We run pick-and-place machines for small electrical parts and repair them ourselves. We need a small air-driven slide for the last short move, with 10 mm of travel, about 3,000 a year. At 6 bar it should have a nominal 68 N going out and 51 N coming back. Our air varies from 1.5 to 8 bar. It carries 0.8 kg at up to 0.5 m/s, or 0.2 kg at 0.8 m/s, roughly once a second over two shifts, at 0 to 60 °C. Some stations also press down on the middle of its table with up to 930 N.

Space is tight. Retracted, keep it within 125 mm long, 55 mm wide and 30 mm high, not counting air fittings and leads, and under 500 g complete. It bolts to our brackets with M4 screws at 10 mm pitch and 7 mm centring sleeves. Tooling uses the same screws, pitch and sleeves on top, and four M4 on 20 x 10 mm at the front end. Air comes through 4 mm tube to M5 ports. The controller needs a 24 V PNP signal at each end of travel, through a three-pin M8 plug.

Our setters work from behind, because the sides are crowded. They must be able to shorten the travel by at least 5 mm from either end with the unit bolted down, and set the speed each way. Our fitters need to take the unit off its bracket without dismantling it, change whatever cushions the ends with hand tools, and renew seals on the bench.

---

**1. What the forces and speeds ask for**

- At 6 bar, 68 N needs 68/0.6 = 113 mm², which is a 12 mm bore. A 10 mm bore gives only 47 N.
- A 6 mm rod leaves 85 mm² and 51 N for the return. An 8 mm rod would leave 38 N.
- The slide's own moving parts are estimated at 0.17 kg. The heavy case is then ½ × 0.97 × 0.5² = 0.12 J, and the fast case ½ × 0.37 × 0.8² also 0.12 J.
- At 8 bar the piston still pushes with 90 N while the slide is being stopped.
- The 930 N on the table sizes the guide.

**2. The cylinder goes low and to one side**

Under the table's centre line, the bore would take the room of the mounting screws and of the front stop. Wholly outside the guide's wall, with 5.5 mm beyond it, it would make the body 18.8 + 18.5 + 12 + 5.5 = 54.8 mm wide, which uses up the 55 mm limit, and would put its push 7.5 mm further out.

So the bore lies 17 mm off centre, partly under one rail. The body is 47.3 mm wide, and the middle stays open as a channel.

The price is a yaw moment. With the slide resting on its front stop, 7.4 mm to the other side, 90 N × 24.4 mm = 2.2 N m. That puts about 23 N on an end ball, well below the table's load case.

**3. A guide that rolls without recirculating**

Recirculating balls need return passages, which 10 mm of travel doesn't justify. Plain bushes would need running clearance. Two rows of twelve 3 mm balls run between the carriage's flanks and two rails, and their cages travel half the stroke.

The worst case is with the slide out, when the middle of the table's holes is 9.7 mm ahead of the balls' centre:

- Each row takes 465 N. With the balls at 3.75 mm pitch, the end ball takes 465/12 + 465 × 9.7 × 20.6/2,011 = 85 N, or 120 N along its 45° contact.
- Contact pressure is estimated at 2,200 MPa, and 2,700 MPa once the walls give. Both raceways are therefore hardened 420 stainless.
- Behind the drive-side rail the wall is 2.2 mm. At 85/3.75 = 23 N/mm and 2.5 mm above the seat's floor, it sees 23 × 2.5 × 6/2.2² = 71 MPa. 6063-T6 yields at about 170 MPa. If the rise to 2,700 MPa is all load, the wall sees 71 × (2,700/2,200)³ = 131 MPa, still under yield. Fatigue at the seat's sharp corner isn't shown.

The carriage is one piece of steel. An aluminium table with steel strips would add two more joints to the guide's accuracy. The rails are bonded, because the bore lies where screws for one of them would go. Metal faces carry the load downward and outward; lift passes through the adhesive under the seat's lip.

**4. Stops that are set from behind**

Metal stops would hammer at this duty. Hydraulic absorbers would use up part of a short stroke. Each end gets a TPU buffer on an M8x1 threaded sleeve.

- A buffer takes 0.12 J plus 90 N × 1.25 mm = 0.11 J. Its peak is estimated at 440 N, so the stops are sized for 500 N.
- The rear stop sits in the rear cover and meets the stop block on the carriage.
- The front stop travels in that block's leg and meets a steel finger fixed in the housing's side. The finger sees 500 × 6.2 × 6/(8.4 × 6.2²) = 58 MPa at the channel wall.
- An opening through the cover lets a key reach the front stop and its clamp.
- A plain locknut would need a spanner in there. Instead a small screw draws a wedge sleeve against each stop's thread, and one hex key works it.

The piston has 2 mm left before the front cap, so the buffers meet first.

**5. A piston rod that doesn't fight the guide**

A rod screwed rigidly into the yoke would bind if bore and guide weren't parallel. A flanged bush passes through a 6.6 mm hole with a 6 mm shank that is 0.1 mm longer than the yoke's web is thick. The rod floats 0.3 mm each way.

**6. Air and signals stay at the back**

A port at the front would put a hose beside the tooling. Both M5 ports are in the cover's rear face, and a 3.2 mm duct beside the bore feeds the front chamber. Two more ports in the drive side are plugged, for stations without room behind.

One-way flow controls set each direction. In the side ports their needles would face the crowded side; in the rear ones they face the setters. The upper elbow points to the drive side, 15° down, and stays under the switches' leads. The lower one points to the plain side and passes under the stops' keys: its top is at 5.3 + 4.9 = 10.2 mm, and the lowest key, for the front stop's clamp, passes at 12.6 - 1.2 = 11.4 mm. Where the tubes turn rearward behind the cover, bends of 15 mm radius stand about 25 mm beyond the drive side and 11 mm beyond the plain one.

At 0.8 m/s the piston draws 113 mm² × 0.8 m/s × 7 = 633 ml/s, or 38 l/min of free air at 6 bar.

A ring magnet in the piston works two switches in slots that run along the housing. The switches slide to follow a shortened stroke. Their leads run rearward to M8 plugs.

**7. Mounting through the table**

Three M4 holes go through the housing's floor. Two 7.5 mm access holes in the carriage line up with two of them at each end of the full travel, so all three screws are reached from above. Pierceable caps keep dirt out until then.

**How the pieces are made**

- Housing and rear cover: extruded 6063-T6, machined and anodised. The housing's channel, slots and outline are constant along its length, and its bore is honed.
- Yoke: milled 6061-T6, anodised.
- Carriage and rails: 420 stainless, milled, hardened and ground.
- Stop block and counter stop: milled from pre-hardened 42CrMo4.
- Rod and stop sleeves: turned 303 stainless. Clamp sleeves and coupling bush: turned free-cutting steel.
- Piston halves and both caps: turned 6061-T6. Guide ring: turned acetal.
- Ball cages and hole caps: moulded acetal. Buffers: moulded TPU. All are shaped to draw without undercuts.
- Bought: balls, seals, O-rings, rod bush, magnet, pins, screws, nut, washer, blanking plugs, port gaskets, flow controls, and switches with leads and plugs.

**Assembly**

1. Press in the sealing ball and the dowel. Bond the rails and hold them on their seats with a spreader until the adhesive sets.
2. Snap the balls into the cages. Lay the cages half into the rails and bring the carriage in from the rear between them.
3. Fit the counter stop, then the stop block with its stop and clamp.
4. Build the piston on the rod and insert it from the rear, so its lips pass no cross hole. Screw in the front cap.
5. Fit the rear cap, cover, rear stop and plugs.
6. Fit the washer and yoke. Tighten the coupling bush while holding the rod by its flats.
7. Add caps, switches and flow controls. Set the stops, test for leaks and cycle.

**Service**

To change a buffer, loosen the clamp, unscrew the sleeve to the rear and drive the old buffer out with a pin. The front sleeve reaches down to 9.7 mm, so the lower flow control is unscrewed first. For seals, the flow controls, yoke and cover come off and the piston leaves to the rear. The front cap needs a hollow 9 mm hex key.

**Check against the brief**

| Target | Verdict |
|---|---|
| 10 mm travel | Met: 10 mm from touch to touch; setting the stops takes out the 0.25 mm that 6 bar presses each buffer in |
| 68 N out, 51 N back, nominal | Met by area, before seal friction |
| 1.5 to 8 bar | 8 bar met: 0.8 × 6/1.3 = 3.7 MPa in the bore's thinnest wall, by the sealing ball's seat; lip seals rated 10 bar. Smooth running at 1.5 bar to be tested |
| 0.8 kg at 0.5 m/s, 0.2 kg at 0.8 m/s | 0.12 J each; buffers, carriage screws and air flow to be tested |
| 930 N on the table | Wall met for a single press, 131 MPa at most against 170; its fatigue to be worked out, raceway marking to be tested |
| Once a second, two shifts | Life to be tested |
| About 3,000 a year | Dies and moulds still to be quoted for it |
| 0 to 60 °C | Buffer stiffness at both ends to be tested |
| 125 x 55 x 30 mm | Met: 109.8 with the rear stop's 7 mm, 47.3 (49.8 over the side ports' plugs), 27 |
| Under 500 g | Met by estimate: 425 g |
| Brackets, tooling, ports, plugs | Met: M4 at 10 mm pitch with 7 H7 seats below and on top, four M4 on 20 x 10 mm in front, M5 ports, three-pin M8. Whether the switches still tell the ends apart at 5 mm of travel is to be tested |
| Trim 5 mm from either end | Stops met from behind: 5.5 rear, 10 front; that end's switch must then be moved too, and its screw is reached from above the drive side: missed from behind. Can the setters reach in from above? |
| Speed set each way, from behind | Met: both needles face rearward, and the stops' keys pass the lower elbow with 11.4 - 10.2 = 1.2 mm to spare |
| Off its bracket whole | Met: 7 mm screw heads pass the 7.5 mm holes, once tooling over them is off and a shortened travel is set back to 10 mm |
| Cushions and seals | Met: 2 and 2.5 mm hex keys, an 8 mm spanner and a pin change the cushions; for seals, the front cap needs its own key |

Weak spots I accept:

- Bonded rails can't be renewed singly, so a worn guide means a new housing.
- The same 930 N over the front table holes would raise contact pressure from 2,200 to an estimated 2,800 MPa, and further once the walls give.

Hazards I don't accept:

- The front stop sits below the stop block's screws, so a 500 N blow puts about 1,500 N on one M3 screw. Its preload and fatigue aren't worked out.
- Without air, a vertical load drops through the stroke. Upright stations need a pilot-operated check valve in the line that holds the load up, with a hand bleed for the air it traps; whether 1.5 bar still opens it against air trapped at 8 bar must be checked.
- The gap behind the yoke closes to 2.8 mm, so the machine must guard it. The gap behind the stop block closes to 2.5 mm: fixed guards must keep fingers out of both.

**To do next**

The model that follows has none of these changes yet.

1. Settle the finger protection and the load-holding valve: no release before both.
2. Get the buyer's answer on the switch screws before release; a no means another switch mounting.
3. Work out fatigue in the rail seat's corner, and preload and fatigue of the stop block's screws, before release; if they fail, round the corner or thicken the wall, and enlarge the screws.

design.py (build123d, millimetres) builds the pieces and their assembly, and ends with product, the parts list, where each made piece names the folder of its shop programs. Its other words: bodies: what moves as one, the first standing still; joins: how the copies of a body hold; joints: a tree, each at 0 in the pose drawn; stops: copies that meet at the end of a range; couples: gears, screws, belts and cables; cables: drawn only; order: each copy with the way it comes from, and how far; show: about six seconds of the product at work; stands: false if it is held, hung or bolted down; mounted: what a wall, door or bench holds; hosted: borne by the machine named in part_of; planet: wheels on a carrier; part_of: the larger machine; yearly: how many are made in a year; spec: the ratings, loads, sizes and flows of such a product; drives: what moves each axis; tools: tool points with their payload; tolerances: datums, sizes and fits that matter, by piece. Part 1 of 2:

FILE: design.py
"""Pneumatic mini slide, 12 mm bore, 10 mm stroke, drawn extended.

x: across, from the carriage's centre line toward the drive side. y: forward from the rear face. z: up from the underside.
"""
import math

from build123d import *


# ---- Ratings
STROKE = 10
BORE_D, ROD_D = 12, 6
WORK_BAR, MOST_BAR = 6, 8
# A buffer takes the rated 0.12 J and the piston's 0.11 J at 8 bar in 1.25 mm, with 440 N; at rest 6 bar presses it in 0.25
BLOW = 500  # N on a stop, at the most
OVERRUN = 2  # free travel of the piston past the front stop

# ---- Threads: pitch by diameter; the stops and the front cap are fine
PITCH = {2: 0.4, 2.5: 0.45, 3: 0.5, 4: 0.7, 5: 0.8, 8: 1, 14: 1}
TAP_LEAD = 2.5  # pitches that a tap goes past the full thread; each _TAPPED size is full thread
M3_CLEAR, M3_SINK = 3.4, 5.8
M4_CLEAR, M4_SINK = 4.5, 7.6
GRID, SEAT_D, SEAT_DEPTH = 10, 7, 1.6  # tooling grid, with seats for 7 H7 centring sleeves
LEAD, BREAK = 0.3, 0.2  # lead-in, broken edge
POINT = 0.5 / math.tan(math.radians(70))  # length of a drill's point, by diameter
FINE_TIP = 0.7  # chamfer at the end of a fine thread

# ---- Section of housing and cover
PLAIN_X, TOP_X, DRIVE_X, HEIGHT, EDGE_R = -18.8, 18.5, 28.5, 26.6, 0.5
BORE = (17, 10.5)
SHOULDER_R = 13.4
FLUTE_Z, FLUTE_DEPTH = 24.2, 0.5  # vee groove along the flanks
CHANNEL_X, FLOOR_Z, HUMP_X, HUMP_Z, CHANNEL_R = 13.6, 8, 4.5, 18, 2
SCORES_X, SCORE_DEPTH = (0.4, 1.2, 2.0), 0.2  # fine lines along the channel's floor
SLOT_D, SLOT_MOUTH, SLOT_R, SLOT_ANGLES = 4.2, 3, 10.6, (70, 42)  # C-slots for 4 mm proximity switches
DUCT, DUCT_D, DUCT_RING = (7.5, 7.5), 3.2, 3  # drilled air duct to the front chamber, and the bore of its O-ring

# ---- Housing
COVER_L, HOUSING_L = 25, 65
CROSS_Y, AIR_D = 36.2, 2.5  # cross drilling from the duct to the bore
STOPPER_D, STOPPER_SEAT, STOPPER_DEPTH = 3.5, 3.45, 3.8  # ball that closes the cross drilling
CAP_THREAD, CAP_TAPPED, CAP_HOLE_L = 14, 9.5, 14
CONE = 30  # lead-in for the seals and seat of the front cap
FLANGE_D, FLANGE_T, FLANGE_SEAT_D, FLANGE_SEAT_L = 13, 1, 13.2, 1.1  # of the rear cap
MOUNTS_Y, MOUNT_SINK = (32, 42, 52), 2  # M4 through holes on the tooling grid
COVER_SCREWS = [(-15.1, 3.7), (24.8, 3.7), (8.4, 15.4)]
COVER_SINK, COVER_SCREW_L, COVER_TAPPED = 3.5, 30, 9
DOWEL, DOWEL_D, DOWEL_L, DOWEL_IN = (-8, 4), 3, 8, 5
DOWEL_SLOT_W, DOWEL_SLOT_L, DOWEL_SLOT_DEPTH = 3.05, 3.7, 4  # in the cover, pointing at the spigot
REAM = 0.2  # left for a reamer, whose drill goes half a millimetre deeper

# ---- Rear cover
LEDGE_Z, SLOPE_Z = 14.2, 19.5
COVER_Z = 0.1  # its underside stays clear of the mounting face
WINDOW_L = 8.7
OPENING_X, OPENING_Z0, OPENING_Z1, STOP_BOSS_R = -12.6, 9, 18.7, 5.7
PORT_D, PORT_TAPPED = 5, 4.5  # M5 ports to ISO 16030, with flat sealing faces
PORTS_Y, PORT_Z = (8.2, 17.8), 8.6  # side ports, plugged
REAR_PORTS = [(18, 12), (7.4, 5.3)]  # for the flow controls, which are set from behind
REAR_DRILLED, DUCT_END_Y = 10.5, 7.5
SPIGOT_D, SPIGOT_L, SPIGOT_HOLE_L = 8, 3.6, 4
TRANSFER_D, TRANSFER_DEPTH = 5.2, 0.8  # recess for the duct's O-ring
RACK_Y, RACK_D, RACK_DEPTH = 8.5, 2.5, 3  # blind hole in the plain side
COVER_EDGE = 0.4

# ---- Guide
CARRIAGE_Y, CARRIAGE_L, CARRIAGE_W, CARRIAGE_T, TABLE_Z = 37.3, 66, 26.4, 8.5, 27
FIRST_HOLE, ACCESS_D = 9.7, 8
ACCESS_THROUGH, ACCESS_RECESS = 7.5, 1.2  # passes a knurled ISO 4762 M4 head, under a recess for the hole cap's flange
THREAD_MOUTH = 4.6  # countersink in the floor of a centring seat
FLANK_X, LIP_T = 12.5, 1.8
BALL_D, BALL_X, BALL_Z, BALLS, BALL_PITCH = 3, 13.1, 22.5, 12, 3.75
ARCH_R, CONTACT = 0.52 * BALL_D, 45  # gothic arch: radius of a flank and angle of contact; 930 N on the table's middle gives 2200 MPa
RELIEF_W, RELIEF_DEPTH = 1, 1.8  # wheel relief along the root, from the ball's centre
ENTRY_D = 3.8  # cone that leads the balls into a raceway
RAIL_X, RAIL_T, RAIL_H, RAIL_SHORT = 13.7, 2.6, 5, 0.3  # a rail ends short of both faces of the housing
BOND_W, BOND = 2, 0.1  # adhesive fills the gap under the seat's lip, and a channel between the two lands that the rail's back lies on
CAGE_L, CAGE_H, CAGE_T, SPINE_D = 46.5, 4.6, 0.8, 2.4  # the spine runs in the raceways and meets pin and stop block
POCKET_D, POCKET_MOUTH = 3.15, 2.9  # the balls snap in between a lip and the wall that faces it
PIN_Y, PIN_D, PIN_L = 62.7, 1.5, 4  # keeps the cage in its rail
END_SCREW_X, END_SCREW_Z = 6.7, 22.3
END_SCREW_L, END_GRIP, END_TAPPED = 10, 5.3, 5.2
HOLE_CAP_L, HOLE_CAP_T, HOLE_CAP_WALL, HOLE_CAP_PLAY, HOLE_CAP_TIGHT = 3.8, 1.1, 0.9, 0.06, 0.08  # its skirt grips under the recess
HOLE_CAP_STUB = 1.2  # the sprue is cut off inside the skirt, where it touches nothing

# ---- Yoke
YOKE_T, YOKE_Z, YOKE_X, YOKE_R = 10, 1, 27.8, 13.3
REGISTER = 0.5  # the carriage's end lies in a recess
TOOL_Z = 15.5  # upper row of M4 holes
COUPLING_HOLE, COUPLING_SINK, COUPLING_DEPTH = 6.6, 10, 4

# ---- Stops
STOP_D, STOP_L, STOP_AF, STOP_SOCKET = 8, 20.8, 2.5, 3
BUFFER_D, BUFFER_L, BUFFER_R, BUFFER_DRAFT = 6.1, 5, 0.8, 1  # polyurethane, 95 Shore A; it covers the sleeve's end
BUFFER_ROOM, BUFFER_ROOM_L = 8.2, 2.5  # counterbore in cover and block, where the buffer bulges
TAIL_D, TAIL_L = 2.7, 5  # the buffer's tail, squeezed into the sleeve's through hole
REAR_STOP, REAR_CLAMP_ANGLE = (0.7, 21), 16
FRONT_STOP, FRONT_CLAMP_ANGLE = (-7.4, 13.7), -10
CLAMP_SPAN, CLAMP_SEAT_D = 6.5, 6.2
CLAMP_D, CLAMP_L, CLAMP_NOSE, CLAMP_BORE = 5.6, 3.2, 1.1, 3  # wedge sleeve
CLAMP_TOP, CLAMP_DRAW = 2.5, 0.25  # depth of the sleeve; its seat lies so much nearer the stop, and draws it there
CLAMP_SCREW, CLAMP_SCREW_L, CLAMP_TAPPED = 2.5, 8, 11  # tightened to 0.25 N m; its locking patch bears being loosened
CLAMP_WINDOW, CLAMP_WINDOW_L = 4, 6.1  # from the stop's thread to the foot of the cone, so that the tap leaves no feather edges
BLOCK_L, BLOCK_X, BLOCK_Z1, BLOCK_Z0, LEG_X, LEG_Z, BLOCK_R = 8.5, 12.8, 26.5, 18.4, 4, 8.6, 3
BLOCK_SINK = 6
LEG_LEDGE = 1  # the leg reaches under the carriage
COUNTER_Y, COUNTER_W, COUNTER_H, COUNTER_R, COUNTER_PLAY = 16.7, 10.5, 16.6, 2, 0.05
NOTCH_W, NOTCH_Z, COUNTER_SCREW_Z, COUNTER_SINK = 4.3, 11.2, 4.6, 4.6
COUNTER_T, FINGER_L, FINGER_Z, COUNTER_SCREW_L, COUNTER_TAPPED = 7.8, 14.8, 8.3, 10, 7.3

# ---- Cylinder
HALF_L, HALF_D, HALF_LAND = 4.5, 11.6, 1
HUB_D, HUB_L = 7, 1.55  # the hubs meet and bear the nut's 1 N m; the magnet lies free round them
LIP_ROOT_D, LIP_GROOVE, LIP_H, LIP_FREE = 8, 2.6, 2.3, 0.15
MAGNET_D, MAGNET_BORE, MAGNET_T = 10, 7.1, 3
STEM_D, STEM_L, STEM_THREAD_L, NOSE_D, NOSE_L = 4, 16, 5.5, 4, 8
NECK_D, NECK_L, ROD_AF, FLATS_L = 5.6, 6, 5, 4.5  # the neck passes under the rod seal's lip, and has flats for a 5 mm spanner
ROD_PLAY, ROD_TIP, NOSE_THREAD_L, STEM_BORE = 0.03, 0.55, 7, 4.05
RING_PLAY, RING_T, RING_BORE = 0.1, 2.8, 10.1  # guide ring
CORD, RING_GROOVE_W, RING_GROOVE_DEPTH, SPIGOT_RING = 1, 1.4, 0.75, 6.3  # O-rings
FIT = 0.04  # off the diameter of a spigot
FRONT_CAP_Y, FRONT_CAP_L, CAP_NOSE_D, CAP_NOSE_L, CAP_RING_Z = 59.5, 27.5, 10, 3.5, 6.5
CAP_NECK_D, CAP_THREAD_L, CAP_CLEAR_D, CAP_AF, CAP_SOCKET = 12.6, 6.5, 6.6, 9, 3.5
BUSH_D, BUSH_L = 8, 10
WIPER_D, WIPER_GROOVE, WIPER_H, WIPER_Z = 9.2, 3, 2.8, 18.5
REAR_CAP_L, REAR_CAP_BORE = 5, 4.5  # its air way also clears the rod's end
REAR_RINGS = [(BORE_D, 3.1), (SPIGOT_D, -1.8)]  # bore and height of the rear cap's O-rings
COUPLING_D, COUPLING_HEAD_D, COUPLING_HEAD_L, DRIVER_SLOT = 6, 9, 3.5, 1.5
COUPLING_FLOAT = 0.1  # the bush is longer than the yoke's web, so that the rod floats in the yoke
COUPLING_RELIEF_D, COUPLING_RELIEF_L = 4.2, 1  # clears the run-out of the rod's thread
WASHER_D, WASHER_BORE, WASHER_T = 9, 4.3, 0.8  # ISO 7089 M4
NUT_AF, NUT_T = 7, 3.2  # ISO 4032 M4

# ---- Fittings and switches
PLUG_HEAD_D, PLUG_HEAD_L, PORT_THREAD_L, GASKET_T = 8, 1.7, 3.6, 0.8
BANJO_D, BANJO_Z0, BANJO_Z1, BANJO_STEM_D, BANJO_TOP, BANJO_AF = 8.9, 2, 16, 6, 21, 8
TUBE_D, TUBE_Z, BARREL_D, BARREL_L, COLLAR_D, COLLAR_L, COLLAR_T = 4, 10.5, 9.8, 16.6, 8.8, 20, 1.8
CARTRIDGE_D, CARTRIDGE_L, COLLAR_DISH = 7.8, 5, 0.6
TUBE_ANGLES = (-15, 180)  # above the driveward direction: under the switches' cables, and under the keys to the front stop
SWITCH_D, SWITCH_L, SWITCH_RIB, SWITCH_TOP, SWITCH_SCREW_AT, SWITCH_SCREW_L = 4.1, 23, 2.8, 2.4, 6.5, 4
SWITCH_Y, CABLE_D = 22.6, 2.6  # the lower switch lies a stroke further forward
CONNECTOR_D, CONNECTOR_L, CONNECTOR_THREAD_L, CONNECTOR_ANGLE = 10, 32, 6.5, -55  # M8 A-coded plugs
CONNECTOR_PIN_CIRCLE, CONNECTOR_PIN_ANGLES = 3.4, (0, 180, 90)  # pins 1, 3 and 4 to IEC 61076-2-104, which go in one way only
CONNECTORS = [(57, -32), (48, -39)]

# ---- Worked out
BELLY_Z = TABLE_Z - CARRIAGE_T
YOKE_Y = CARRIAGE_Y + CARRIAGE_L - REGISTER
BLOCK_Y = CARRIAGE_Y - BLOCK_L
TABLE_HOLES = [FIRST_HOLE + GRID * i for i in (0, 1, 4, 5)]
ACCESS_HOLES = [FIRST_HOLE + GRID * i for i in (2, 3)]
END_SCREWS = [(-END_SCREW_X, END_SCREW_Z), (END_SCREW_X, END_SCREW_Z)]
TOOL_HOLES = [(x, z) for x in (-GRID, GRID) for z in (TOOL_Z, TOOL_Z - GRID)]
FINGER_Y = COVER_L + COUNTER_Y - COUNTER_W / 2 + NOTCH_W
TABLE_MIDDLE = CARRIAGE_Y + sum(TABLE_HOLES) / len(TABLE_HOLES)
COVER_THROUGH = COUNTER_Y - COUNTER_W / 2 + 0.5  # the plain side's cover screw hole runs out into the counter stop's pocket
POCKET_LIP = POCKET_D - POCKET_MOUTH
RAIL_Y, RAIL_L = COVER_L + RAIL_SHORT, HOUSING_L - 2 * RAIL_SHORT
CAGE_Y = (CARRIAGE_Y + RAIL_Y + PIN_Y - PIN_D / 2) / 2  # midway between stop block and pin, which leave it more room than the overrun
PISTON_L = 2 * (HALF_L + HUB_L)
PISTON_Y = FRONT_CAP_Y - OVERRUN - PISTON_L / 2
SHANK_L = YOKE_Y - WASHER_T - PISTON_Y - PISTON_L / 2  # from shoulder to shoulder
ROD_L = STEM_L + SHANK_L + NOSE_L
COUPLING_L = YOKE_T - COUPLING_DEPTH + COUPLING_FLOAT
DOWEL_ANGLE = math.degrees(math.atan2(BORE[1] - DOWEL[1], BORE[0] - DOWEL[0]))
RECESS_D = STEM_D + 2 * RING_GROOVE_DEPTH
CAP_HOLE_D = CAP_THREAD - PITCH[CAP_THREAD]
CONE_RUN = 1 / math.tan(math.radians(CONE))
CAP_SEAT_Y = HOUSING_L - CAP_HOLE_L - (CAP_HOLE_D - BORE_D) / 2 * CONE_RUN
CLAMP_SEAT_L = CLAMP_TOP + CLAMP_L - CLAMP_NOSE - ((CLAMP_SEAT_D - CLAMP_D) / 2 - CLAMP_DRAW)  # to the rim of the seat's cone
THRUST = round(math.pi / 4 * BORE_D**2 * WORK_BAR / 10)
PULL = round(math.pi / 4 * (BORE_D**2 - ROD_D**2) * WORK_BAR / 10)

UP = (Align.CENTER, Align.CENTER, Align.MIN)
DOWN = (Align.CENTER, Align.CENTER, Align.MAX)
FORWARD, REARWARD, DRIVEWARD, PLAINWARD, DOWNWARD = (-90, 0, 0), (90, 0, 0), (0, 90, 0), (0, -90, 0), (180, 0, 0)


def polar(centre, radius, angle):
    return (centre[0] + radius * math.cos(math.radians(angle)), centre[1] + radius * math.sin(math.radians(angle)))


def clamp_places(stop, angle):
    """Centres of a clamp's screw, of its seat and of its window's round end."""
    return [polar(stop, span, angle) for span in (CLAMP_SPAN, CLAMP_SPAN - CLAMP_DRAW, CLAMP_SPAN - CLAMP_WINDOW / 2)]


def at(xz, y, way=FORWARD):
    """A place on a cross section, with its z axis along the slide."""
    return Location((xz[0], y, xz[1]), way)


def section(y=0):
    """The plane of a cross section; extrude by a negative amount to go forward."""
    return Plane.XZ.offset(-y)


def core(thread):
    return thread - PITCH[thread]


def tap_tip(thread, tapped):
    """How deep the tap goes for that much full thread."""
    return tapped + TAP_LEAD * PITCH[thread]


def tap_depth(thread, tapped):
    """How deep the tapping drill goes under a blind thread."""
    return tap_tip(thread, tapped) + 2 * PITCH[thread]


def corners(sketch, *points):
    return [sketch.vertices().sort_by_distance((*p, 0))[0] for p in points]


def turned(*outline):
    """Half section (radius, height) of a round piece."""
    with BuildSketch(Plane.XZ) as half:
        Polygon(*outline, align=None)
    return half.sketch


def hole(*steps, mouth=0, drilled=False):
    """Cutter for a stepped hole (diameter, depth) that goes down from z = 0, with a chamfer at its mouth; a drilled one ends in the drill's point."""
    outline, top = [(0, 0), (steps[0][0] / 2 + mouth, 0)], mouth
    for d, depth in steps:
        outline += [(d / 2, -top), (d / 2, -depth)]
        top = depth
    with BuildPart() as cutter:
        revolve(turned(*dict.fromkeys(outline), (0, -top - drilled * POINT * steps[-1][0])), Axis.Z)
    return cutter.part


def tapped_hole(thread, tapped):
    return hole((thread, tap_tip(thread, tapped)), (core(thread), tap_depth(thread, tapped)), drilled=True)


def clamp_seat(stop, angle, depth):
    """Cutter for a stop clamp in a rear face: a bore that cuts into the stop's thread and ends in a 90 degree cone, and the screw's thread."""
    r, (screw, seat, window) = CLAMP_SEAT_D / 2, clamp_places(stop, angle)
    with BuildPart() as cutter:
        with Locations(at(seat, 0, REARWARD)):
            add(hole((CLAMP_SEAT_D, CLAMP_SEAT_L)))
        with Locations(at(seat, CLAMP_SEAT_L)):
            Cone(r, 0.5, r - 0.5, align=UP)
        with Locations(at(screw, 0, REARWARD)):
            add(tapped_hole(CLAMP_SCREW, depth))
        with BuildSketch(section()):
            SlotArc(Edge.make_line(stop, window), CLAMP_WINDOW)
        extrude(amount=CLAMP_WINDOW_L, dir=(0, 1, 0))
    return cutter.part


def flute(x, inward):
    """The three corners of a flank's vee groove, going up."""
    return [(x, FLUTE_Z - FLUTE_DEPTH * 1.4), (x + inward * FLUTE_DEPTH, FLUTE_Z), (x, FLUTE_Z + FLUTE_DEPTH * 1.4)]


def shoulder_z(x, radius):
    return BORE[1] + math.sqrt(radius**2 - (x - BORE[0]) ** 2)


def channel_section(scored=False):
    """The carriage's channel: deep on the plain side, stepped over the bore."""
    with BuildSketch() as channel:
        bends = [(-CHANNEL_X, FLOOR_Z), (HUMP_X, FLOOR_Z), (HUMP_X, HUMP_Z), (CHANNEL_X, HUMP_Z)]
        Polygon((-CHANNEL_X, 2 * HEIGHT), *bends, (CHANNEL_X, 2 * HEIGHT), align=None)
        fillet(corners(channel, *bends), CHANNEL_R)
        if scored:
            with Locations(*[(x, FLOOR_Z) for x in SCORES_X]):
                RegularPolygon(SCORE_DEPTH, 4)
    return channel.sketch


def housing_section():
    """The housing's outline, over channel and switch slots."""
    foot, crown = (DRIVE_X, shoulder_z(DRIVE_X, SHOULDER_R)), (TOP_X, shoulder_z(TOP_X, SHOULDER_R))
    with BuildSketch() as outline:
        with BuildLine():
            Polyline(crown, (TOP_X, HEIGHT), (PLAIN_X, HEIGHT), *flute(PLAIN_X, 1)[::-1], (PLAIN_X, 0), (DRIVE_X, 0), foot)
            RadiusArc(foot, crown, -SHOULDER_R)
        make_face()
        fillet(corners(outline, (TOP_X, HEIGHT), (PLAIN_X, HEIGHT)), EDGE_R)
        chamfer(corners(outline, (PLAIN_X, 0), (DRIVE_X, 0)), LEAD)
    return outline.sketch


def grooves_section():
    """Channel and switch slots, as extruded."""
    with BuildSketch() as grooves:
        add(channel_section(scored=True))
        for angle in SLOT_ANGLES:
            with Locations(Location(polar(BORE, SLOT_R, angle), angle)):
                Circle(SLOT_D / 2)
                Rectangle(SLOT_D, SLOT_MOUTH, align=(Align.MIN, Align.CENTER))
    return grooves.sketch


def counter_section(play=0):
    """The counter stop's face in the plain side, (along, up), and with play its pocket."""
    with BuildSketch() as face:
        with Locations((0, 0 if play else 2 * COUNTER_PLAY)):
            Rectangle(COUNTER_W + 2 * play, COUNTER_H + 3 * play, align=(Align.CENTER, Align.MIN))
        fillet(face.vertices().group_by(Axis.Y)[-1], COUNTER_R + play)
    return face.sketch


def make_housing():
    with BuildPart() as housing:
        extrude(section() * housing_section(), -HOUSING_L)
        chamfer(housing.faces().filter_by(Axis.Y).edges(), BREAK)
        with BuildSketch(section()):
            add(grooves_section())
            with Locations(BORE):
                Circle(BORE_D / 2)
            with Locations((0, BALL_Z + BOND / 2)):
                Rectangle(2 * (RAIL_X + RAIL_T), RAIL_H + BOND)  # rail seats
            with Locations((0, BALL_Z)):
                Rectangle(2 * (RAIL_X + RAIL_T + BOND), BOND_W)
        extrude(amount=-HOUSING_L, mode=Mode.SUBTRACT)
        # rear end: duct, cap seat, cover screws, dowel
        with Locations(at(DUCT, 0, REARWARD)):
            add(hole((DUCT_D, CROSS_Y + AIR_D / 2), drilled=True), mode=Mode.SUBTRACT)
        with Locations(at(BORE, 0, REARWARD)):
            add(hole((FLANGE_SEAT_D, FLANGE_SEAT_L)), mode=Mode.SUBTRACT)
        with Locations(at(BORE, FLANGE_SEAT_L)):
            Cone(BORE_D / 2 + LEAD, BORE_D / 2, LEAD * CONE_RUN, align=UP, mode=Mode.SUBTRACT)
        with Locations(*[at(p, 0, REARWARD) for p in COVER_SCREWS]):
            add(tapped_hole(3, COVER_TAPPED), mode=Mode.SUBTRACT)
        with Locations(at(COVER_SCREWS[0], 0, REARWARD)):
            add(hole((core(3), COVER_THROUGH)), mode=Mode.SUBTRACT)
        with Locations(at(DOWEL, 0, REARWARD)):
            add(hole((DOWEL_D, DOWEL_IN), (DOWEL_D - REAM, DOWEL_IN + 0.5), mouth=LEAD), mode=Mode.SUBTRACT)
        # front end: the cap's thread and seat
        with Locations(at(BORE, HOUSING_L)):
            add(hole((CAP_THREAD, tap_tip(CAP_THREAD, CAP_TAPPED)), (CAP_HOLE_D, CAP_HOLE_L)), mode=Mode.SUBTRACT)
        with Locations(at(BORE, CAP_SEAT_Y)):
            Cone(BORE_D / 2, CAP_HOLE_D / 2, HOUSING_L - CAP_HOLE_L - CAP_SEAT_Y, align=UP, mode=Mode.SUBTRACT)
        # drive side: the cross drilling and the seat of its ball
        with Locations(Location((DRIVE_X, CROSS_Y, DUCT[1]), DRIVEWARD)):
            add(hole((STOPPER_SEAT, STOPPER_DEPTH), (STOPPER_SEAT - REAM, STOPPER_DEPTH + 0.5), mouth=BREAK), mode=Mode.SUBTRACT)
            add(hole((AIR_D, DRIVE_X - DUCT[0]), drilled=True), mode=Mode.SUBTRACT)
        # mounting holes
        with Locations(*[Location((0, y, 0), DOWNWARD) for y in MOUNTS_Y]):
            add(hole((SEAT_D, SEAT_DEPTH), (M4_CLEAR, FLOOR_Z), mouth=BREAK), mode=Mode.SUBTRACT)
        with Locations(*[(0, y, FLOOR_Z - MOUNT_SINK) for y in MOUNTS_Y]):
            Cylinder(M4_SINK / 2, HEIGHT, align=UP, mode=Mode.SUBTRACT)
        # counter stop's pocket
        extrude(Plane((PLAIN_X, COUNTER_Y, 0), x_dir=(0, 1, 0), z_dir=(1, 0, 0)) * counter_section(COUNTER_PLAY), COUNTER_T, mode=Mode.SUBTRACT)
        with Locations(Location((PLAIN_X + COUNTER_T, COUNTER_Y, COUNTER_SCREW_Z), PLAINWARD)):
            add(tapped_hole(4, COUNTER_TAPPED), mode=Mode.SUBTRACT)
    return housing.part


def cover_section():
    """The cover's outline: cut back on the drive side, so that the switches' cables pass."""
    with BuildSketch() as outline:
        knee = (TOP_X + SLOPE_Z - LEDGE_Z, LEDGE_Z)
        Polygon((PLAIN_X, COVER_Z), (DRIVE_X, COVER_Z), (DRIVE_X, LEDGE_Z), knee, (TOP_X, SLOPE_Z), *flute(TOP_X, -1), (TOP_X, HEIGHT), (PLAIN_X, HEIGHT), *flute(PLAIN_X, 1)[::-1], align=None)
        fillet(corners(outline, (TOP_X, HEIGHT), (PLAIN_X, HEIGHT), (PLAIN_X, COVER_Z), (DRIVE_X, COVER_Z), (DRIVE_X, LEDGE_Z)), EDGE_R)
        fillet(corners(outline, knee, (TOP_X, SLOPE_Z)), CHANNEL_R)
    return outline.sketch


def opening_section():
    """The way through the cover for the travelling stop and for a key to its clamp."""
    with BuildSketch() as opening:
        with Locations((OPENING_X, OPENING_Z0)):
            Rectangle(HUMP_X - OPENING_X, OPENING_Z1 - OPENING_Z0, align=(Align.MIN, Align.MIN))
        with Locations(REAR_STOP):
            Circle(STOP_BOSS_R, mode=Mode.SUBTRACT)
        fillet(corners(opening, (OPENING_X, OPENING_Z0), (HUMP_X, OPENING_Z0)), 2.5)
        fillet(corners(opening, (OPENING_X, OPENING_Z1), (REAR_STOP[0] - STOP_BOSS_R, OPENING_Z1), (HUMP_X, HUMP_Z)), 1)
    return opening.sketch


def dowel_slot(more=0):
    with BuildSketch() as slot:
        with Locations(Location(DOWEL, DOWEL_ANGLE)):
            SlotOverall(DOWEL_SLOT_L + 2 * more, DOWEL_SLOT_W + 2 * more)
    return slot.sketch


def make_rear_cover():
    with BuildPart() as cover:
        extrude(section() * cover_section(), -COVER_L)
        chamfer(cover.faces().sort_by(Axis.Y)[0].edges(), COVER_EDGE)
        chamfer(cover.faces().sort_by(Axis.Y)[-1].edges(), BREAK)
        extrude(section() * opening_section(), -COVER_L, mode=Mode.SUBTRACT)
        extrude(section(COVER_L) * channel_section(), WINDOW_L, mode=Mode.SUBTRACT)
        # rear face: screws, stop and clamp, ports
        with Locations(*[at(p, 0, REARWARD) for p in COVER_SCREWS]):
            add(hole((M3_SINK, COVER_SINK), (M3_CLEAR, COVER_L)), mode=Mode.SUBTRACT)
        with Locations(at(REAR_STOP, 0, REARWARD)):
            add(hole((STOP_D, COVER_L - WINDOW_L), mouth=BREAK), mode=Mode.SUBTRACT)
        with Locations(at(REAR_STOP, COVER_L - WINDOW_L)):
            add(hole((BUFFER_ROOM, BUFFER_ROOM_L)), mode=Mode.SUBTRACT)
        add(clamp_seat(REAR_STOP, REAR_CLAMP_ANGLE, CLAMP_TAPPED), mode=Mode.SUBTRACT)
        with Locations(*[at(p, 0, REARWARD) for p in REAR_PORTS]):
            add(hole((PORT_D, tap_tip(PORT_D, PORT_TAPPED)), (core(PORT_D), REAR_DRILLED), drilled=True), mode=Mode.SUBTRACT)
        with Locations(at(REAR_PORTS[0], 0, REARWARD)):
            add(hole((AIR_D, COVER_L)), mode=Mode.SUBTRACT)
        # front face: the rear cap's spigot, the duct and the dowel
        with Locations(at(BORE, COVER_L)):
            add(hole((SPIGOT_D, SPIGOT_HOLE_L), mouth=LEAD), mode=Mode.SUBTRACT)
        with Locations(at(DUCT, COVER_L)):
            add(hole((TRANSFER_D, TRANSFER_DEPTH), (DUCT_D, COVER_L - DUCT_END_Y), drilled=True), mode=Mode.SUBTRACT)
        extrude(section(COVER_L) * dowel_slot(), DOWEL_SLOT_DEPTH, mode=Mode.SUBTRACT)
        extrude(section(COVER_L) * dowel_slot(LEAD), LEAD, taper=45, mode=Mode.SUBTRACT)
        # side ports: the rear one meets the upper rear port's drilling, the front one passes under it to the duct
        with Locations(Location((DRIVE_X, PORTS_Y[0], PORT_Z), DRIVEWARD)):
            add(hole((PORT_D, tap_tip(PORT_D, PORT_TAPPED)), (core(PORT_D), DRIVE_X - REAR_PORTS[0][0] + 1), drilled=True), mode=Mode.SUBTRACT)
        with Locations(Location((DRIVE_X, PORTS_Y[1], PORT_Z), DRIVEWARD)):
            add(hole((PORT_D, tap_tip(PORT_D, PORT_TAPPED)), (core(PORT_D), tap_depth(PORT_D, PORT_TAPPED)), (AIR_D, DRIVE_X - DUCT[0]), drilled=True), mode=Mode.SUBTRACT)
        with Locations(Location((PLAIN_X, RACK_Y, FLUTE_Z), PLAINWARD)):
            add(hole((RACK_D, RACK_DEPTH)), mode=Mode.SUBTRACT)
    return cover.part


def arch_centres():
    """Centres of a raceway's upper and lower flank, from the ball's centre; the raceway opens toward -x."""
    return [polar((0, 0), BALL_D / 2 - ARCH_R, side * CONTACT) for side in (1, -1)]


def raceway_section():
    """A gothic arch about its ball's centre, with the relief at its root."""
    upper, lower = arch_centres()
    with BuildSketch() as groove:
        with Locations(upper):
            Circle(ARCH_R)
        with Locations(lower):
            Circle(ARCH_R, mode=Mode.INTERSECT)
        Rectangle(RELIEF_DEPTH, RELIEF_W, align=(Align.MIN, Align.CENTER))
    return groove.sketch


def raceway_entry():
    """Cutter for the cone at a raceway's end, going down from z = 0."""
    with BuildPart() as cutter:
        revolve(turned((0, 0), (ENTRY_D / 2, 0), (0, -ENTRY_D / 2 * CONE_RUN)), Axis.Z)
    return cutter.part


def make_carriage():
    with BuildPart() as carriage:
        with BuildSketch(section()) as outline:
            with Locations((0, TABLE_Z)):
                Rectangle(CARRIAGE_W, LIP_T, align=(Align.CENTER, Align.MAX))
                Rectangle(2 * FLANK_X, CARRIAGE_T, align=(Align.CENTER, Align.MAX))
            chamfer(outline.vertices().group_by(Axis.Y)[0], 2 * LEAD)
            with Locations(Location((-BALL_X, BALL_Z), 0), Location((BALL_X, BALL_Z), 180)):
                add(raceway_section(), mode=Mode.SUBTRACT)
        extrude(amount=-CARRIAGE_L)
        with Locations(*[at((side * BALL_X, BALL_Z), CARRIAGE_L) for side in (-1, 1)]):
            add(raceway_entry(), mode=Mode.SUBTRACT)
        with Locations(*[(0, y, TABLE_Z) for y in TABLE_HOLES]):
            add(hole((SEAT_D, SEAT_DEPTH), mouth=BREAK), mode=Mode.SUBTRACT)
        with Locations(*[(0, y, TABLE_Z - SEAT_DEPTH) for y in TABLE_HOLES]):
            add(hole((4, CARRIAGE_T), mouth=(THREAD_MOUTH - 4) / 2), mode=Mode.SUBTRACT)
        with Locations(*[(0, y, TABLE_Z) for y in ACCESS_HOLES]):
            add(hole((ACCESS_D, ACCESS_RECESS), (ACCESS_THROUGH, CARRIAGE_T)), mode=Mode.SUBTRACT)
        with Locations(*[at(p, y, way) for p in END_SCREWS for y, way in ((0, REARWARD), (CARRIAGE_L, FORWARD))]):
            add(tapped_hole(3, END_TAPPED), mode=Mode.SUBTRACT)
    return carriage.part


def make_rail():
    """About the line of the balls' centres; the raceway opens toward -x."""
    with BuildPart() as rail:
        with BuildSketch(section()):
            with Locations((RAIL_X - BALL_X, 0)):
                RectangleRounded(RAIL_T, RAIL_H, LEAD, align=(Align.MIN, Align.CENTER))
            add(raceway_section(), mode=Mode.SUBTRACT)
        extrude(amount=-RAIL_L)
        with Locations(at((0, 0), 0, REARWARD)):
            add(raceway_entry(), mode=Mode.SUBTRACT)
        with Locations(Location((0, PIN_Y, 0), DRIVEWARD)):
            Cylinder(PIN_D / 2, 2 * RAIL_T, align=UP, mode=Mode.SUBTRACT)
    return rail.part


def ball_pocket():
    """Cutter for a ball's pocket, with one lip above toward -y and one below toward +y; each lip is open to the far face, so nothing is undercut."""
    with BuildPart() as cutter:
        Sphere(POCKET_D / 2)
        for side in (Plane.XY, Plane.XY.rotated(DOWNWARD)):
            with BuildSketch(side):
                Circle(POCKET_D / 2)
                with Locations((0, -POCKET_D / 2)):
                    Rectangle(POCKET_D, 2 * POCKET_LIP, mode=Mode.SUBTRACT)
            extrude(amount=SPINE_D)
    return cutter.part


def make_cage():
    """A strip with a round spine; the staggered lips of its pockets keep the balls."""
    with BuildPart() as cage:
        with BuildSketch():
            RectangleRounded(CAGE_H, CAGE_L, 0.5)
        extrude(amount=CAGE_T / 2, both=True)
        Cylinder(SPINE_D / 2, CAGE_L, rotation=(90, 0, 0))
        with GridLocations(0, BALL_PITCH, 1, BALLS):
            add(ball_pocket(), mode=Mode.SUBTRACT)
    return cage.part


def make_hole_cap():
    """Closes an access hole just under the table's face, and is pierced and drawn out to reach the mounting screws. Its flange bears on z = 0."""
    flange, skirt, foot = (ACCESS_D - HOLE_CAP_PLAY) / 2, (ACCESS_THROUGH + HOLE_CAP_TIGHT) / 2, HOLE_CAP_T - HOLE_CAP_L
    with BuildPart() as cap:
        revolve(turned((0, HOLE_CAP_T), (flange, HOLE_CAP_T), (flange, 0), (skirt, 0), (skirt, foot + 2 * LEAD), (skirt - LEAD, foot),
                       (skirt - HOLE_CAP_WALL + 0.05, foot), (skirt - HOLE_CAP_WALL, 0), (0, 0)), Axis.Z)
        Cone(HOLE_CAP_STUB / 2, HOLE_CAP_STUB / 2 + 0.05, -foot, align=DOWN)
    return cap.part


def yoke_section():
    foot, crown = (YOKE_X, shoulder_z(YOKE_X, YOKE_R)), (TOP_X, shoulder_z(TOP_X, YOKE_R))
    with BuildSketch() as outline:
        with BuildLine():
            Polyline(crown, (TOP_X, HEIGHT), (PLAIN_X, HEIGHT), (PLAIN_X, YOKE_Z), (YOKE_X, YOKE_Z), foot)
            RadiusArc(foot, crown, -YOKE_R)
        make_face()
        fillet(corners(outline, (TOP_X, HEIGHT), (PLAIN_X, HEIGHT), (PLAIN_X, YOKE_Z), (YOKE_X, YOKE_Z), foot), EDGE_R)
        fillet(corners(outline, crown), 1.6)  # the cutter's radius
    return outline.sketch


def register_section():
    with BuildSketch() as recess:
        with Locations((0, BELLY_Z)):
            Rectangle(CARRIAGE_W + 0.1, HEIGHT, align=(Align.CENTER, Align.MIN))
        fillet(recess.vertices().group_by(Axis.Y)[0], 1.6)
    return recess.sketch


def make_yoke():
    with BuildPart() as yoke:
        extrude(section() * yoke_section(), -YOKE_T)
        chamfer(yoke.faces().filter_by(Axis.Y).edges(), LEAD)
        extrude(section() * register_section(), -REGISTER, mode=Mode.SUBTRACT)
        with Locations(*[at(p, YOKE_T) for p in END_SCREWS]):
            add(hole((M3_SINK, YOKE_T - REGISTER - END_GRIP), (M3_CLEAR, YOKE_T)), mode=Mode.SUBTRACT)
        with Locations(at(BORE, YOKE_T)):
            add(hole((COUPLING_SINK, COUPLING_DEPTH), (COUPLING_HOLE, YOKE_T)), mode=Mode.SUBTRACT)
        with Locations(*[at(p, YOKE_T) for p in TOOL_HOLES]):
            add(hole((4, YOKE_T)), mode=Mode.SUBTRACT)
        with Locations(*[at(p, YOKE_T) for p in TOOL_HOLES[:2]]):
            add(hole((SEAT_D, SEAT_DEPTH), mouth=BREAK), mode=Mode.SUBTRACT)
    return yoke.part


def block_section():
    with BuildSketch() as outline:
        rounds = [(-BLOCK_X, LEG_Z), (LEG_X, LEG_Z), (BLOCK_X, BLOCK_Z0)]
        Polygon(*rounds[:2], (LEG_X, BLOCK_Z0), rounds[2], (BLOCK_X, BLOCK_Z1), (-BLOCK_X, BLOCK_Z1), align=None)
        fillet(corners(outline, *rounds), BLOCK_R)
        fillet(corners(outline, (LEG_X, BLOCK_Z0)), CHANNEL_R + 0.2)
        fillet(outline.vertices().group_by(Axis.Y)[-1], EDGE_R)
    return outline.sketch


def make_stop_block():
    with BuildPart() as block:
        extrude(section() * block_section(), -BLOCK_L - LEG_LEDGE)
        chamfer(block.faces().sort_by(Axis.Y)[0].edges(), BREAK)
        with BuildSketch(section(BLOCK_L)):
            with Locations((0, BLOCK_Z0)):
                Rectangle(3 * BLOCK_X, HEIGHT, align=(Align.CENTER, Align.MIN))
        extrude(amount=-LEG_LEDGE, mode=Mode.SUBTRACT)
        with Locations(*[at(p, 0, REARWARD) for p in END_SCREWS]):
            add(hole((BLOCK_SINK, BLOCK_L - END_GRIP), (M3_CLEAR, BLOCK_L), mouth=BREAK), mode=Mode.SUBTRACT)
        with Locations(at(FRONT_STOP, 0, REARWARD)):
            add(hole((STOP_D, BLOCK_L + LEG_LEDGE)), mode=Mode.SUBTRACT)
        with Locations(at(FRONT_STOP, BLOCK_L + LEG_LEDGE)):
            add(hole((BUFFER_ROOM, BUFFER_ROOM_L)), mode=Mode.SUBTRACT)
        add(clamp_seat(FRONT_STOP, FRONT_CLAMP_ANGLE, BLOCK_L + LEG_LEDGE), mode=Mode.SUBTRACT)
    return block.part


def notch_section(floor):
    """What is cut from the counter stop behind its finger, above the given height."""
    with BuildSketch() as notch:
        with Locations((NOTCH_W - COUNTER_W / 2, floor)):
            Rectangle(COUNTER_W, COUNTER_H, align=(Align.MAX, Align.MIN))
        fillet(corners(notch, (NOTCH_W - COUNTER_W / 2, floor)), COUNTER_R + 0.1)
    return notch.sketch


def make_counter_stop():
    """Its outer face is x = 0; the finger reaches into the channel along +x."""
    wall = -CHANNEL_X - PLAIN_X
    with BuildPart() as stop:
        extrude(Plane.YZ * counter_section(), FINGER_L)
        extrude(Plane.YZ * notch_section(NOTCH_Z), FINGER_L, mode=Mode.SUBTRACT)
        extrude(Plane.YZ.offset(wall) * notch_section(FLOOR_Z), FINGER_L, mode=Mode.SUBTRACT)
        with BuildSketch(Plane.YZ.offset(COUNTER_T)):
            Rectangle(2 * COUNTER_W, FINGER_Z, align=(Align.CENTER, Align.MIN))
            with Locations((NOTCH_W - COUNTER_W / 2, 0)):
                Rectangle(COUNTER_W, COUNTER_H, align=(Align.MAX, Align.MIN))
        extrude(amount=FINGER_L, mode=Mode.SUBTRACT)
        with Locations(Location((0, 0, COUNTER_SCREW_Z), PLAINWARD)):
            add(hole((M4_SINK, COUNTER_SINK), (M4_CLEAR, COUNTER_T), mouth=BREAK), mode=Mode.SUBTRACT)
    return stop.part


def make_stop_sleeve():
    """Threaded M8x1 all along; the socket is at z = 0, the buffer at the far end. A pin through the bore drives a worn buffer out."""
    with BuildPart() as sleeve:
        Cylinder(STOP_D / 2, STOP_L, align=UP)
        chamfer(sleeve.edges().filter_by(GeomType.CIRCLE), FINE_TIP)
        with Locations((0, 0, STOP_L)):
            add(hole((STOP_AF, STOP_L), mouth=LEAD), mode=Mode.SUBTRACT)
        with BuildSketch():
            RegularPolygon(STOP_AF / 2, 6, major_radius=False)
        extrude(amount=STOP_SOCKET, mode=Mode.SUBTRACT)
    return sleeve.part


def make_buffer():
    """Its head stands on the sleeve's end at z = 0."""
    r, tail = BUFFER_D / 2, TAIL_D / 2
    nose = r - BUFFER_L * math.tan(math.radians(BUFFER_DRAFT))
    with BuildPart() as buffer:
        revolve(turned((0, BUFFER_L), (nose, BUFFER_L), (r, 0), (tail, 0), (tail, 2 - TAIL_L), (tail - LEAD, -TAIL_L), (0, -TAIL_L)), Axis.Z)
        fillet(buffer.edges().filter_by(GeomType.CIRCLE).sort_by(Axis.Z)[-1], BUFFER_R)
    return buffer.part


def make_clamp_sleeve():
    """The screw's head bears on z = 0; the saddle, toward -x, lies on the crests of the stop's thread."""
    r = CLAMP_D / 2
    with BuildPart() as sleeve:
        revolve(turned((CLAMP_BORE / 2, 0), (r, 0), (r, CLAMP_NOSE - CLAMP_L), (r - CLAMP_NOSE, -CLAMP_L), (CLAMP_BORE / 2, -CLAMP_L)), Axis.Z)
        with Locations((-CLAMP_SPAN, 0)):
            Hole(STOP_D / 2)
    return sleeve.part


def make_piston_rod():
    """The piston's shoulder is z = 0; a cone leads the rod seal from the neck onto the shank."""
    stem, rod, neck, nose, tip = STEM_D / 2, (ROD_D - ROD_PLAY) / 2, NECK_D / 2, NOSE_D / 2, SHANK_L + NOSE_L
    with BuildPart() as piston_rod:
        revolve(turned((0, -STEM_L), (stem - ROD_TIP, -STEM_L), (stem, ROD_TIP - STEM_L), (stem, 0), (rod, 0), (rod, SHANK_L - NECK_L - (rod - neck) * CONE_RUN), (neck, SHANK_L - NECK_L),
                       (neck, SHANK_L), (nose, SHANK_L), (nose, tip - ROD_TIP), (nose - ROD_TIP, tip), (0, tip)), Axis.Z)
        with Locations(*[(side * (ROD_AF + NECK_D) / 2, 0, SHANK_L) for side in (-1, 1)]):
            Box(NECK_D, NECK_D, FLATS_L, align=DOWN, mode=Mode.SUBTRACT)
    return piston_rod.part


def make_piston_half():
    """Its hub meets the other half's at z = 0; an O-ring in the recess keeps its chamber's air from passing along the stem."""
    bore, r, root, recess, hub = STEM_BORE / 2, HALF_D / 2, LIP_ROOT_D / 2, RECESS_D / 2, HUB_D / 2
    groove, top = HUB_L + HALF_LAND, HUB_L + HALF_L
    with BuildPart() as half:
        revolve(turned((recess + BREAK, 0), (hub, 0), (hub, HUB_L), (r, HUB_L), (r, groove), (root, groove), (root, groove + LIP_GROOVE), (r, groove + LIP_GROOVE), (r, top - LEAD), (r - LEAD, top),
                       (bore + LEAD, top), (bore, top - LEAD), (bore, RING_GROOVE_W), (recess, RING_GROOVE_W), (recess, BREAK * CONE_RUN)), Axis.Z)
    return half.part


def make_guide_ring():
    with BuildPart() as ring:
        Cylinder((BORE_D - RING_PLAY) / 2, RING_T)
        chamfer(ring.edges().filter_by(GeomType.CIRCLE), LEAD)
        Hole(RING_BORE / 2)
    return ring.part


def make_front_cap():
    """Its inner end is z = 0. A hollow 9 mm key over the rod screws it onto its cone, with thread lock."""
    r, nose, neck, thread, root = (BORE_D - FIT) / 2, CAP_NOSE_D / 2, CAP_NECK_D / 2, CAP_THREAD / 2, BORE_D / 2 - RING_GROOVE_DEPTH
    seat, start = COVER_L + CAP_SEAT_Y - FRONT_CAP_Y, FRONT_CAP_L - CAP_THREAD_L
    with BuildPart() as cap:
        revolve(turned((0, 0), (nose, 0), (nose, CAP_NOSE_L), (r - LEAD, CAP_NOSE_L), (r, CAP_NOSE_L + LEAD), (r, seat - FIT / 2 * CONE_RUN), (neck, seat + (neck - BORE_D / 2) * CONE_RUN),
                       (neck, start), (thread, start + thread - neck), (thread, FRONT_CAP_L - FINE_TIP), (thread - FINE_TIP, FRONT_CAP_L), (0, FRONT_CAP_L)), Axis.Z)
        with BuildSketch(Plane.XY.offset(CAP_RING_Z)):
            Circle(BORE_D)
            Circle(root, mode=Mode.SUBTRACT)
        extrude(amount=RING_GROOVE_W / 2, both=True, mode=Mode.SUBTRACT)
        with Locations(Location((0, 0, 0), DOWNWARD)):
            add(hole((BUSH_D, BUSH_L), (CAP_CLEAR_D, FRONT_CAP_L), mouth=LEAD), mode=Mode.SUBTRACT)
        with Locations((0, 0, WIPER_Z)):
            Cylinder(WIPER_D / 2, WIPER_GROOVE, align=UP, mode=Mode.SUBTRACT)
        with Locations((0, 0, FRONT_CAP_L)):
            add(hole((CAP_AF, CAP_SOCKET + 1)), mode=Mode.SUBTRACT)
        with BuildSketch(Plane.XY.offset(FRONT_CAP_L)):
            RegularPolygon(CAP_AF / 2, 6, major_radius=False)
        extrude(amount=-CAP_SOCKET, mode=Mode.SUBTRACT)
    return cap.part


def make_rear_cap():
    """Its flange bears on the cover at z = 0."""
    r, spigot = (BORE_D - FIT) / 2, (SPIGOT_D - FIT) / 2
    with BuildPart() as cap:
        revolve(turned((REAR_CAP_BORE / 2, -SPIGOT_L), (spigot - LEAD, -SPIGOT_L), (spigot, LEAD - SPIGOT_L), (spigot, 0), (FLANGE_D / 2, 0), (FLANGE_D / 2, FLANGE_T), (r, FLANGE_T),
                       (r, REAR_CAP_L - LEAD), (r - LEAD, REAR_CAP_L), (REAR_CAP_BORE / 2, REAR_CAP_L)), Axis.Z)
        for d, z in REAR_RINGS:
            with BuildSketch(Plane.XY.offset(z)):
                Circle(BORE_D)
                Circle(d / 2 - RING_GROOVE_DEPTH, mode=Mode.SUBTRACT)
            extrude(amount=RING_GROOVE_W / 2, both=True, mode=Mode.SUBTRACT)
    return cap.part


def make_coupling_bush():
    """Its flange pulls the yoke at z = 0; its shank clamps the washer to the rod's shoulder, with thread lock."""
    r, head = COUPLING_D / 2, COUPLING_HEAD_D / 2
    with BuildPart() as bush:
        revolve(turned((0, -COUPLING_L), (r - BREAK, -COUPLING_L), (r, BREAK - COUPLING_L), (r, 0), (head, 0), (head, COUPLING_HEAD_L - LEAD), (head - LEAD, COUPLING_HEAD_L),
                       (0, COUPLING_HEAD_L)), Axis.Z)
        with Locations(Location((0, 0, -COUPLING_L), DOWNWARD)):
            add(hole((COUPLING_RELIEF_D, COUPLING_RELIEF_L), (NOSE_D, COUPLING_L + COUPLING_HEAD_L)), mode=Mode.SUBTRACT)
        with Locations((0, 0, COUPLING_HEAD_L)):
            Box(2 * COUPLING_HEAD_D, DRIVER_SLOT, DRIVER_SLOT, align=DOWN, mode=Mode.SUBTRACT)
    return bush.part


# ---- Bought parts
def make_cap_screw(d, length):
    """ISO 4762."""
    head, key = {2.5: (4.5, 2), 3: (5.5, 2.5), 4: (7, 3)}[d]
    with BuildPart() as screw:
        revolve(turned((0, -length), (0.38 * d, -length), (d / 2, 0.12 * d - length), (d / 2, 0), (head / 2, 0), (head / 2, 0.9 * d), (head / 2 - 0.1 * d, d), (0, d)), Axis.Z)
        with BuildSketch(Plane.XY.offset(d)):
            RegularPolygon(key / 2, 6, major_radius=False)
        extrude(amount=-0.55 * d, mode=Mode.SUBTRACT)
    return screw.part


def make_set_screw():
    """ISO 4026 M2."""
    with BuildPart() as screw:
        Cylinder(1, SWITCH_SCREW_L, align=DOWN)
        chamfer(screw.edges().sort_by(Axis.Z)[0], 0.24)
        with BuildSketch():
            RegularPolygon(0.45, 6, major_radius=False)
        extrude(amount=-1.2, mode=Mode.SUBTRACT)
    return screw.part

def make_nut(d, flats, height):
    with BuildPart() as nut:
        with BuildSketch():
            RegularPolygon(flats / 2, 6, major_radius=False)
        extrude(amount=height)
        revolve(turned((d / 2, 0), (flats / 2, 0), (0.6 * flats, 0.08 * flats), (0.6 * flats, height - 0.08 * flats), (flats / 2, height), (d / 2, height)), Axis.Z, mode=Mode.INTERSECT)
    return nut.part


def make_ring(outside, bore, length):
    """Washer, gasket, magnet or bush, standing on z = 0."""
    with BuildPart() as ring:
        Cylinder(outside / 2, length, align=UP)
        Hole(bore / 2)
    return ring.part


def make_ball(d):
    with BuildPart() as ball:
        Sphere(d / 2)
    return ball.part


def make_o_ring(bore):
    with BuildPart() as ring:
        Torus((bore + CORD) / 2, CORD / 2)
    return ring.part


def make_dowel():
    with BuildPart() as dowel:
        Cylinder(DOWEL_D / 2, DOWEL_L, align=UP)
        chamfer(dowel.edges().filter_by(GeomType.CIRCLE), LEAD)
    return dowel.part


def make_spring_pin():
    with BuildPart() as pin:
        Cylinder(PIN_D / 2, PIN_L, align=UP)
        Hole(PIN_D / 2 - 0.3)
        Box(PIN_D, 0.15, PIN_L, align=(Align.MIN, Align.CENTER, Align.MIN), mode=Mode.SUBTRACT)
    return pin.part


def make_lip_seal(bore, outside, height):
    """U-cup, heel on z = 0, open toward +z; its lips are drawn free."""
    a, b = bore / 2, outside / 2
    middle = (a + b) / 2
    with BuildPart() as seal:
        revolve(turned((a, 0), (b, 0), (b, 0.4 * height), (b + LIP_FREE, 0.85 * height), (b - 0.1, height), (middle + 0.3, height), (middle, 0.5 * height),
                       (middle - 0.3, height), (a + 0.1, height), (a - LIP_FREE, 0.85 * height), (a, 0.4 * height)), Axis.Z)
    return seal.part


def make_blanking_plug():
    """Its head bears on the gasket at z = 0."""
    with BuildPart() as plug:
        Cylinder(PLUG_HEAD_D / 2, PLUG_HEAD_L, align=UP)
        chamfer(plug.edges().sort_by(Axis.Z)[-1], LEAD)
        Cylinder(PORT_D / 2, PORT_THREAD_L + GASKET_T, align=DOWN)
        with BuildSketch(Plane.XY.offset(PLUG_HEAD_L)):
            RegularPolygon(1.25, 6, major_radius=False)
        extrude(amount=-2.5, mode=Mode.SUBTRACT)
    return plug.part


def make_flow_screw():
    """Hollow screw of a flow control, with the slotted throttle needle in its head; the port's face is z = 0."""
    seat, stem = GASKET_T, BANJO_STEM_D / 2
    with BuildPart() as screw:
        with BuildSketch(Plane.XY.offset(BANJO_Z1 + 0.2)):
            RegularPolygon(BANJO_AF / 2, 6, major_radius=False, rotation=15)
            Circle(BANJO_D / 2 - 0.1, mode=Mode.INTERSECT)
        extrude(amount=BANJO_TOP - BANJO_Z1 - 0.2)
        revolve(turned((BANJO_AF / 2 - LEAD, BANJO_TOP), (BANJO_D, BANJO_TOP), (BANJO_D, BANJO_TOP - BANJO_D + BANJO_AF / 2 - LEAD)), Axis.Z, mode=Mode.SUBTRACT)
        revolve(turned((0, -PORT_THREAD_L), (PORT_D / 2, -PORT_THREAD_L), (PORT_D / 2, seat), (BANJO_D / 2 - 0.2, seat), (BANJO_D / 2 - 0.2, BANJO_Z0), (stem, BANJO_Z0), (stem, TUBE_Z - 1.5),
                       (stem - 0.8, TUBE_Z - 1.5), (stem - 0.8, TUBE_Z + 1.5), (stem, TUBE_Z + 1.5), (stem, BANJO_Z1 + 0.2), (0, BANJO_Z1 + 0.2)), Axis.Z)
        with Locations((0, 0, TUBE_Z + 1)):
            Cylinder(AIR_D / 2, BANJO_TOP, align=DOWN, mode=Mode.SUBTRACT)
        with Locations(Location((0, 0, TUBE_Z), DRIVEWARD), Location((0, 0, TUBE_Z), FORWARD)):
            Cylinder(0.8, BANJO_D, mode=Mode.SUBTRACT)
        with Locations((0, 0, BANJO_TOP)):
            Cylinder(2.2, 1, align=DOWN, mode=Mode.SUBTRACT)
            Box(4, 0.8, 2, align=DOWN, mode=Mode.SUBTRACT)
    return screw.part


def make_flow_body():
    """Swivel of a flow control; the tube comes in from +x."""
    r = BARREL_D / 2
    with BuildPart() as body:
        with Locations((0, 0, BANJO_Z0)):
            Cylinder(BANJO_D / 2, BANJO_Z1 - BANJO_Z0, align=UP)
        with BuildSketch(Plane.XZ):
            with Locations((0, TUBE_Z)):
                Polygon((0, 0), (BARREL_L, 0), (BARREL_L, r - 0.7), (BARREL_L - 0.4, r - 0.3), (BARREL_L - 2.6, r - 0.3), (BARREL_L - 3, r), (6.2, r), (4.6, r - 0.9), (0, r - 1.4), align=None)
        revolve(axis=Axis((0, 0, TUBE_Z), (1, 0, 0)))
        Cylinder(BANJO_STEM_D / 2, BANJO_TOP, align=UP, mode=Mode.SUBTRACT)
        with Locations(Location((BARREL_L, 0, TUBE_Z), DRIVEWARD)):
            add(hole((CARTRIDGE_D, CARTRIDGE_L - 1), (TUBE_D + 0.1, BARREL_L - 5.5), (AIR_D, BARREL_L)), mode=Mode.SUBTRACT)
    return body.part


def make_cartridge():
    """The gripping cartridge in a swivel's barrel; the barrel's mouth is z = 0."""
    r, neck = CARTRIDGE_D / 2, TUBE_D / 2 + 0.8
    with BuildPart() as cartridge:
        revolve(turned((neck + 0.4, 1 - CARTRIDGE_L), (r, 1 - CARTRIDGE_L), (r, 0.6), (r - 0.4, 1), (neck, 1), (neck, -1), (neck + 0.4, -1)), Axis.Z)
    return cartridge.part


def make_release_ring():
    """Its barb hangs in the cartridge; the barrel's mouth is z = 0."""
    r, bore, neck, top = COLLAR_D / 2, TUBE_D / 2 + 0.05, TUBE_D / 2 + 0.8, COLLAR_L - BARREL_L
    with BuildPart() as ring:
        with BuildSketch(Plane.XZ) as half:
            Polygon((bore, -2.5), (neck, -2.5), (neck + 0.35, -1), (neck, -1), (neck, top - COLLAR_T), (r, top - COLLAR_T), (r, top), (r - 0.7, top), (bore, top - COLLAR_DISH), align=None)
            fillet(half.vertices().group_by(Axis.X)[-1], 0.4)
        revolve(axis=Axis.Z)
    return ring.part


def make_switch():
    """Along +y from its cable end, with its rib toward +z."""
    with BuildPart() as switch:
        with BuildSketch(section()):
            Circle(SWITCH_D / 2)
            Rectangle(SWITCH_RIB, SWITCH_TOP, align=(Align.CENTER, Align.MIN))
        extrude(amount=-SWITCH_L)
        with Locations((0, SWITCH_SCREW_AT, 0)):
            Hole(1)
    return switch.part


def make_connector():
    """Moulded M8 plug: along +z from its cable end; three pins in a threaded cup."""
    r, shoulder = CONNECTOR_D / 2, CONNECTOR_L - CONNECTOR_THREAD_L
    with BuildPart() as plug:
        revolve(turned((0, 0), (2.2, 0), (3, 8), (r, 10), (r, shoulder), (4, shoulder), (4, CONNECTOR_L), (2.8, CONNECTOR_L), (2.8, CONNECTOR_L - 6), (0, CONNECTOR_L - 6)), Axis.Z)
        with BuildSketch(Plane.XY.offset(CONNECTOR_L - 6)):
            with Locations(*[polar((0, 0), CONNECTOR_PIN_CIRCLE / 2, angle) for angle in CONNECTOR_PIN_ANGLES]):
                Circle(0.5)
        extrude(amount=5)
    return plug.part


# ---- Places
BALLS_Y = [CAGE_Y + BALL_PITCH * (i - (BALLS - 1) / 2) for i in range(BALLS)]
RAILS = [Location((side * BALL_X, RAIL_Y, BALL_Z), (0, 90 - 90 * side, 0)) for side in (-1, 1)]
SIDE_PORTS = [Location((DRIVE_X, y, PORT_Z), DRIVEWARD) for y in PORTS_Y]
SWIVELS = [at(p, 0, REARWARD) * Location((0, 0, 0), angle) for p, angle in zip(REAR_PORTS, TUBE_ANGLES)]
BARRELS = [place * Location((BARREL_L, 0, TUBE_Z), DRIVEWARD) for place in SWIVELS]
SWITCH_LIFT = 0.07  # the set screw lifts the switch against the slot's lips
SWITCHES = [at(polar(BORE, SLOT_R + SWITCH_LIFT, angle), SWITCH_Y + STROKE * i, (0, 90 - angle, 0)) for i, angle in enumerate(SLOT_ANGLES)]
SWITCH_SCREW_TOP = SWITCH_SCREW_L - SWITCH_LIFT - math.sqrt((SLOT_D / 2) ** 2 - 0.76**2)
CLAMPS = [(REAR_STOP, REAR_CLAMP_ANGLE, CLAMP_TOP), (FRONT_STOP, FRONT_CLAMP_ANGLE, BLOCK_Y + CLAMP_TOP)]
NOSES = [(REAR_STOP, BLOCK_Y - STROKE), (FRONT_STOP, FINGER_Y)]
LEAD_WAY = (*polar((0, 0), 1, CONNECTOR_ANGLE), 0)

if __name__ == "__main__":
    ball, stopper, rail, cage, half, seal = make_ball(BALL_D), make_ball(STOPPER_D), make_rail(), make_cage(), make_piston_half(), make_lip_seal(LIP_ROOT_D, BORE_D, LIP_H)
    sleeve, buffer, clamp, hole_cap, pin = make_stop_sleeve(), make_buffer(), make_clamp_sleeve(), make_hole_cap(), make_spring_pin()
    cover_screw, end_screw, clamp_screw = make_cap_screw(3, COVER_SCREW_L), make_cap_screw(3, END_SCREW_L), make_cap_screw(CLAMP_SCREW, CLAMP_SCREW_L)
    plug, gasket, flow_screw, flow_body, release_ring = make_blanking_plug(), make_ring(PLUG_HEAD_D, PORT_D, GASKET_T), make_flow_screw(), make_flow_body(), make_release_ring()
    cartridge, switch, set_screw, connector, cap_ring = make_cartridge(), make_switch(), make_set_screw(), make_connector(), make_o_ring(BORE_D - 2 * CORD)
    stem_ring = make_o_ring(STEM_D)
    assembly = Compound(children=[
        Location((0, COVER_L, 0)) * make_housing(),  # Housing-1
        Location((0, 0, 0)) * make_rear_cover(),  # Rear cover-1
        *[at(p, COVER_SINK, REARWARD) * cover_screw for p in COVER_SCREWS],  # Cover screw
        at(DOWEL, COVER_L + DOWEL_IN, REARWARD) * make_dowel(),  # Dowel-1
        Location((DRIVE_X - STOPPER_D / 2 - 0.2, COVER_L + CROSS_Y, DUCT[1])) * stopper,  # Sealing ball-1
        *[place * rail for place in RAILS],  # Guide rail
        *[place * Location((RAIL_X + RAIL_T - BALL_X, PIN_Y, 0), PLAINWARD) * pin for place in RAILS],  # Cage pin
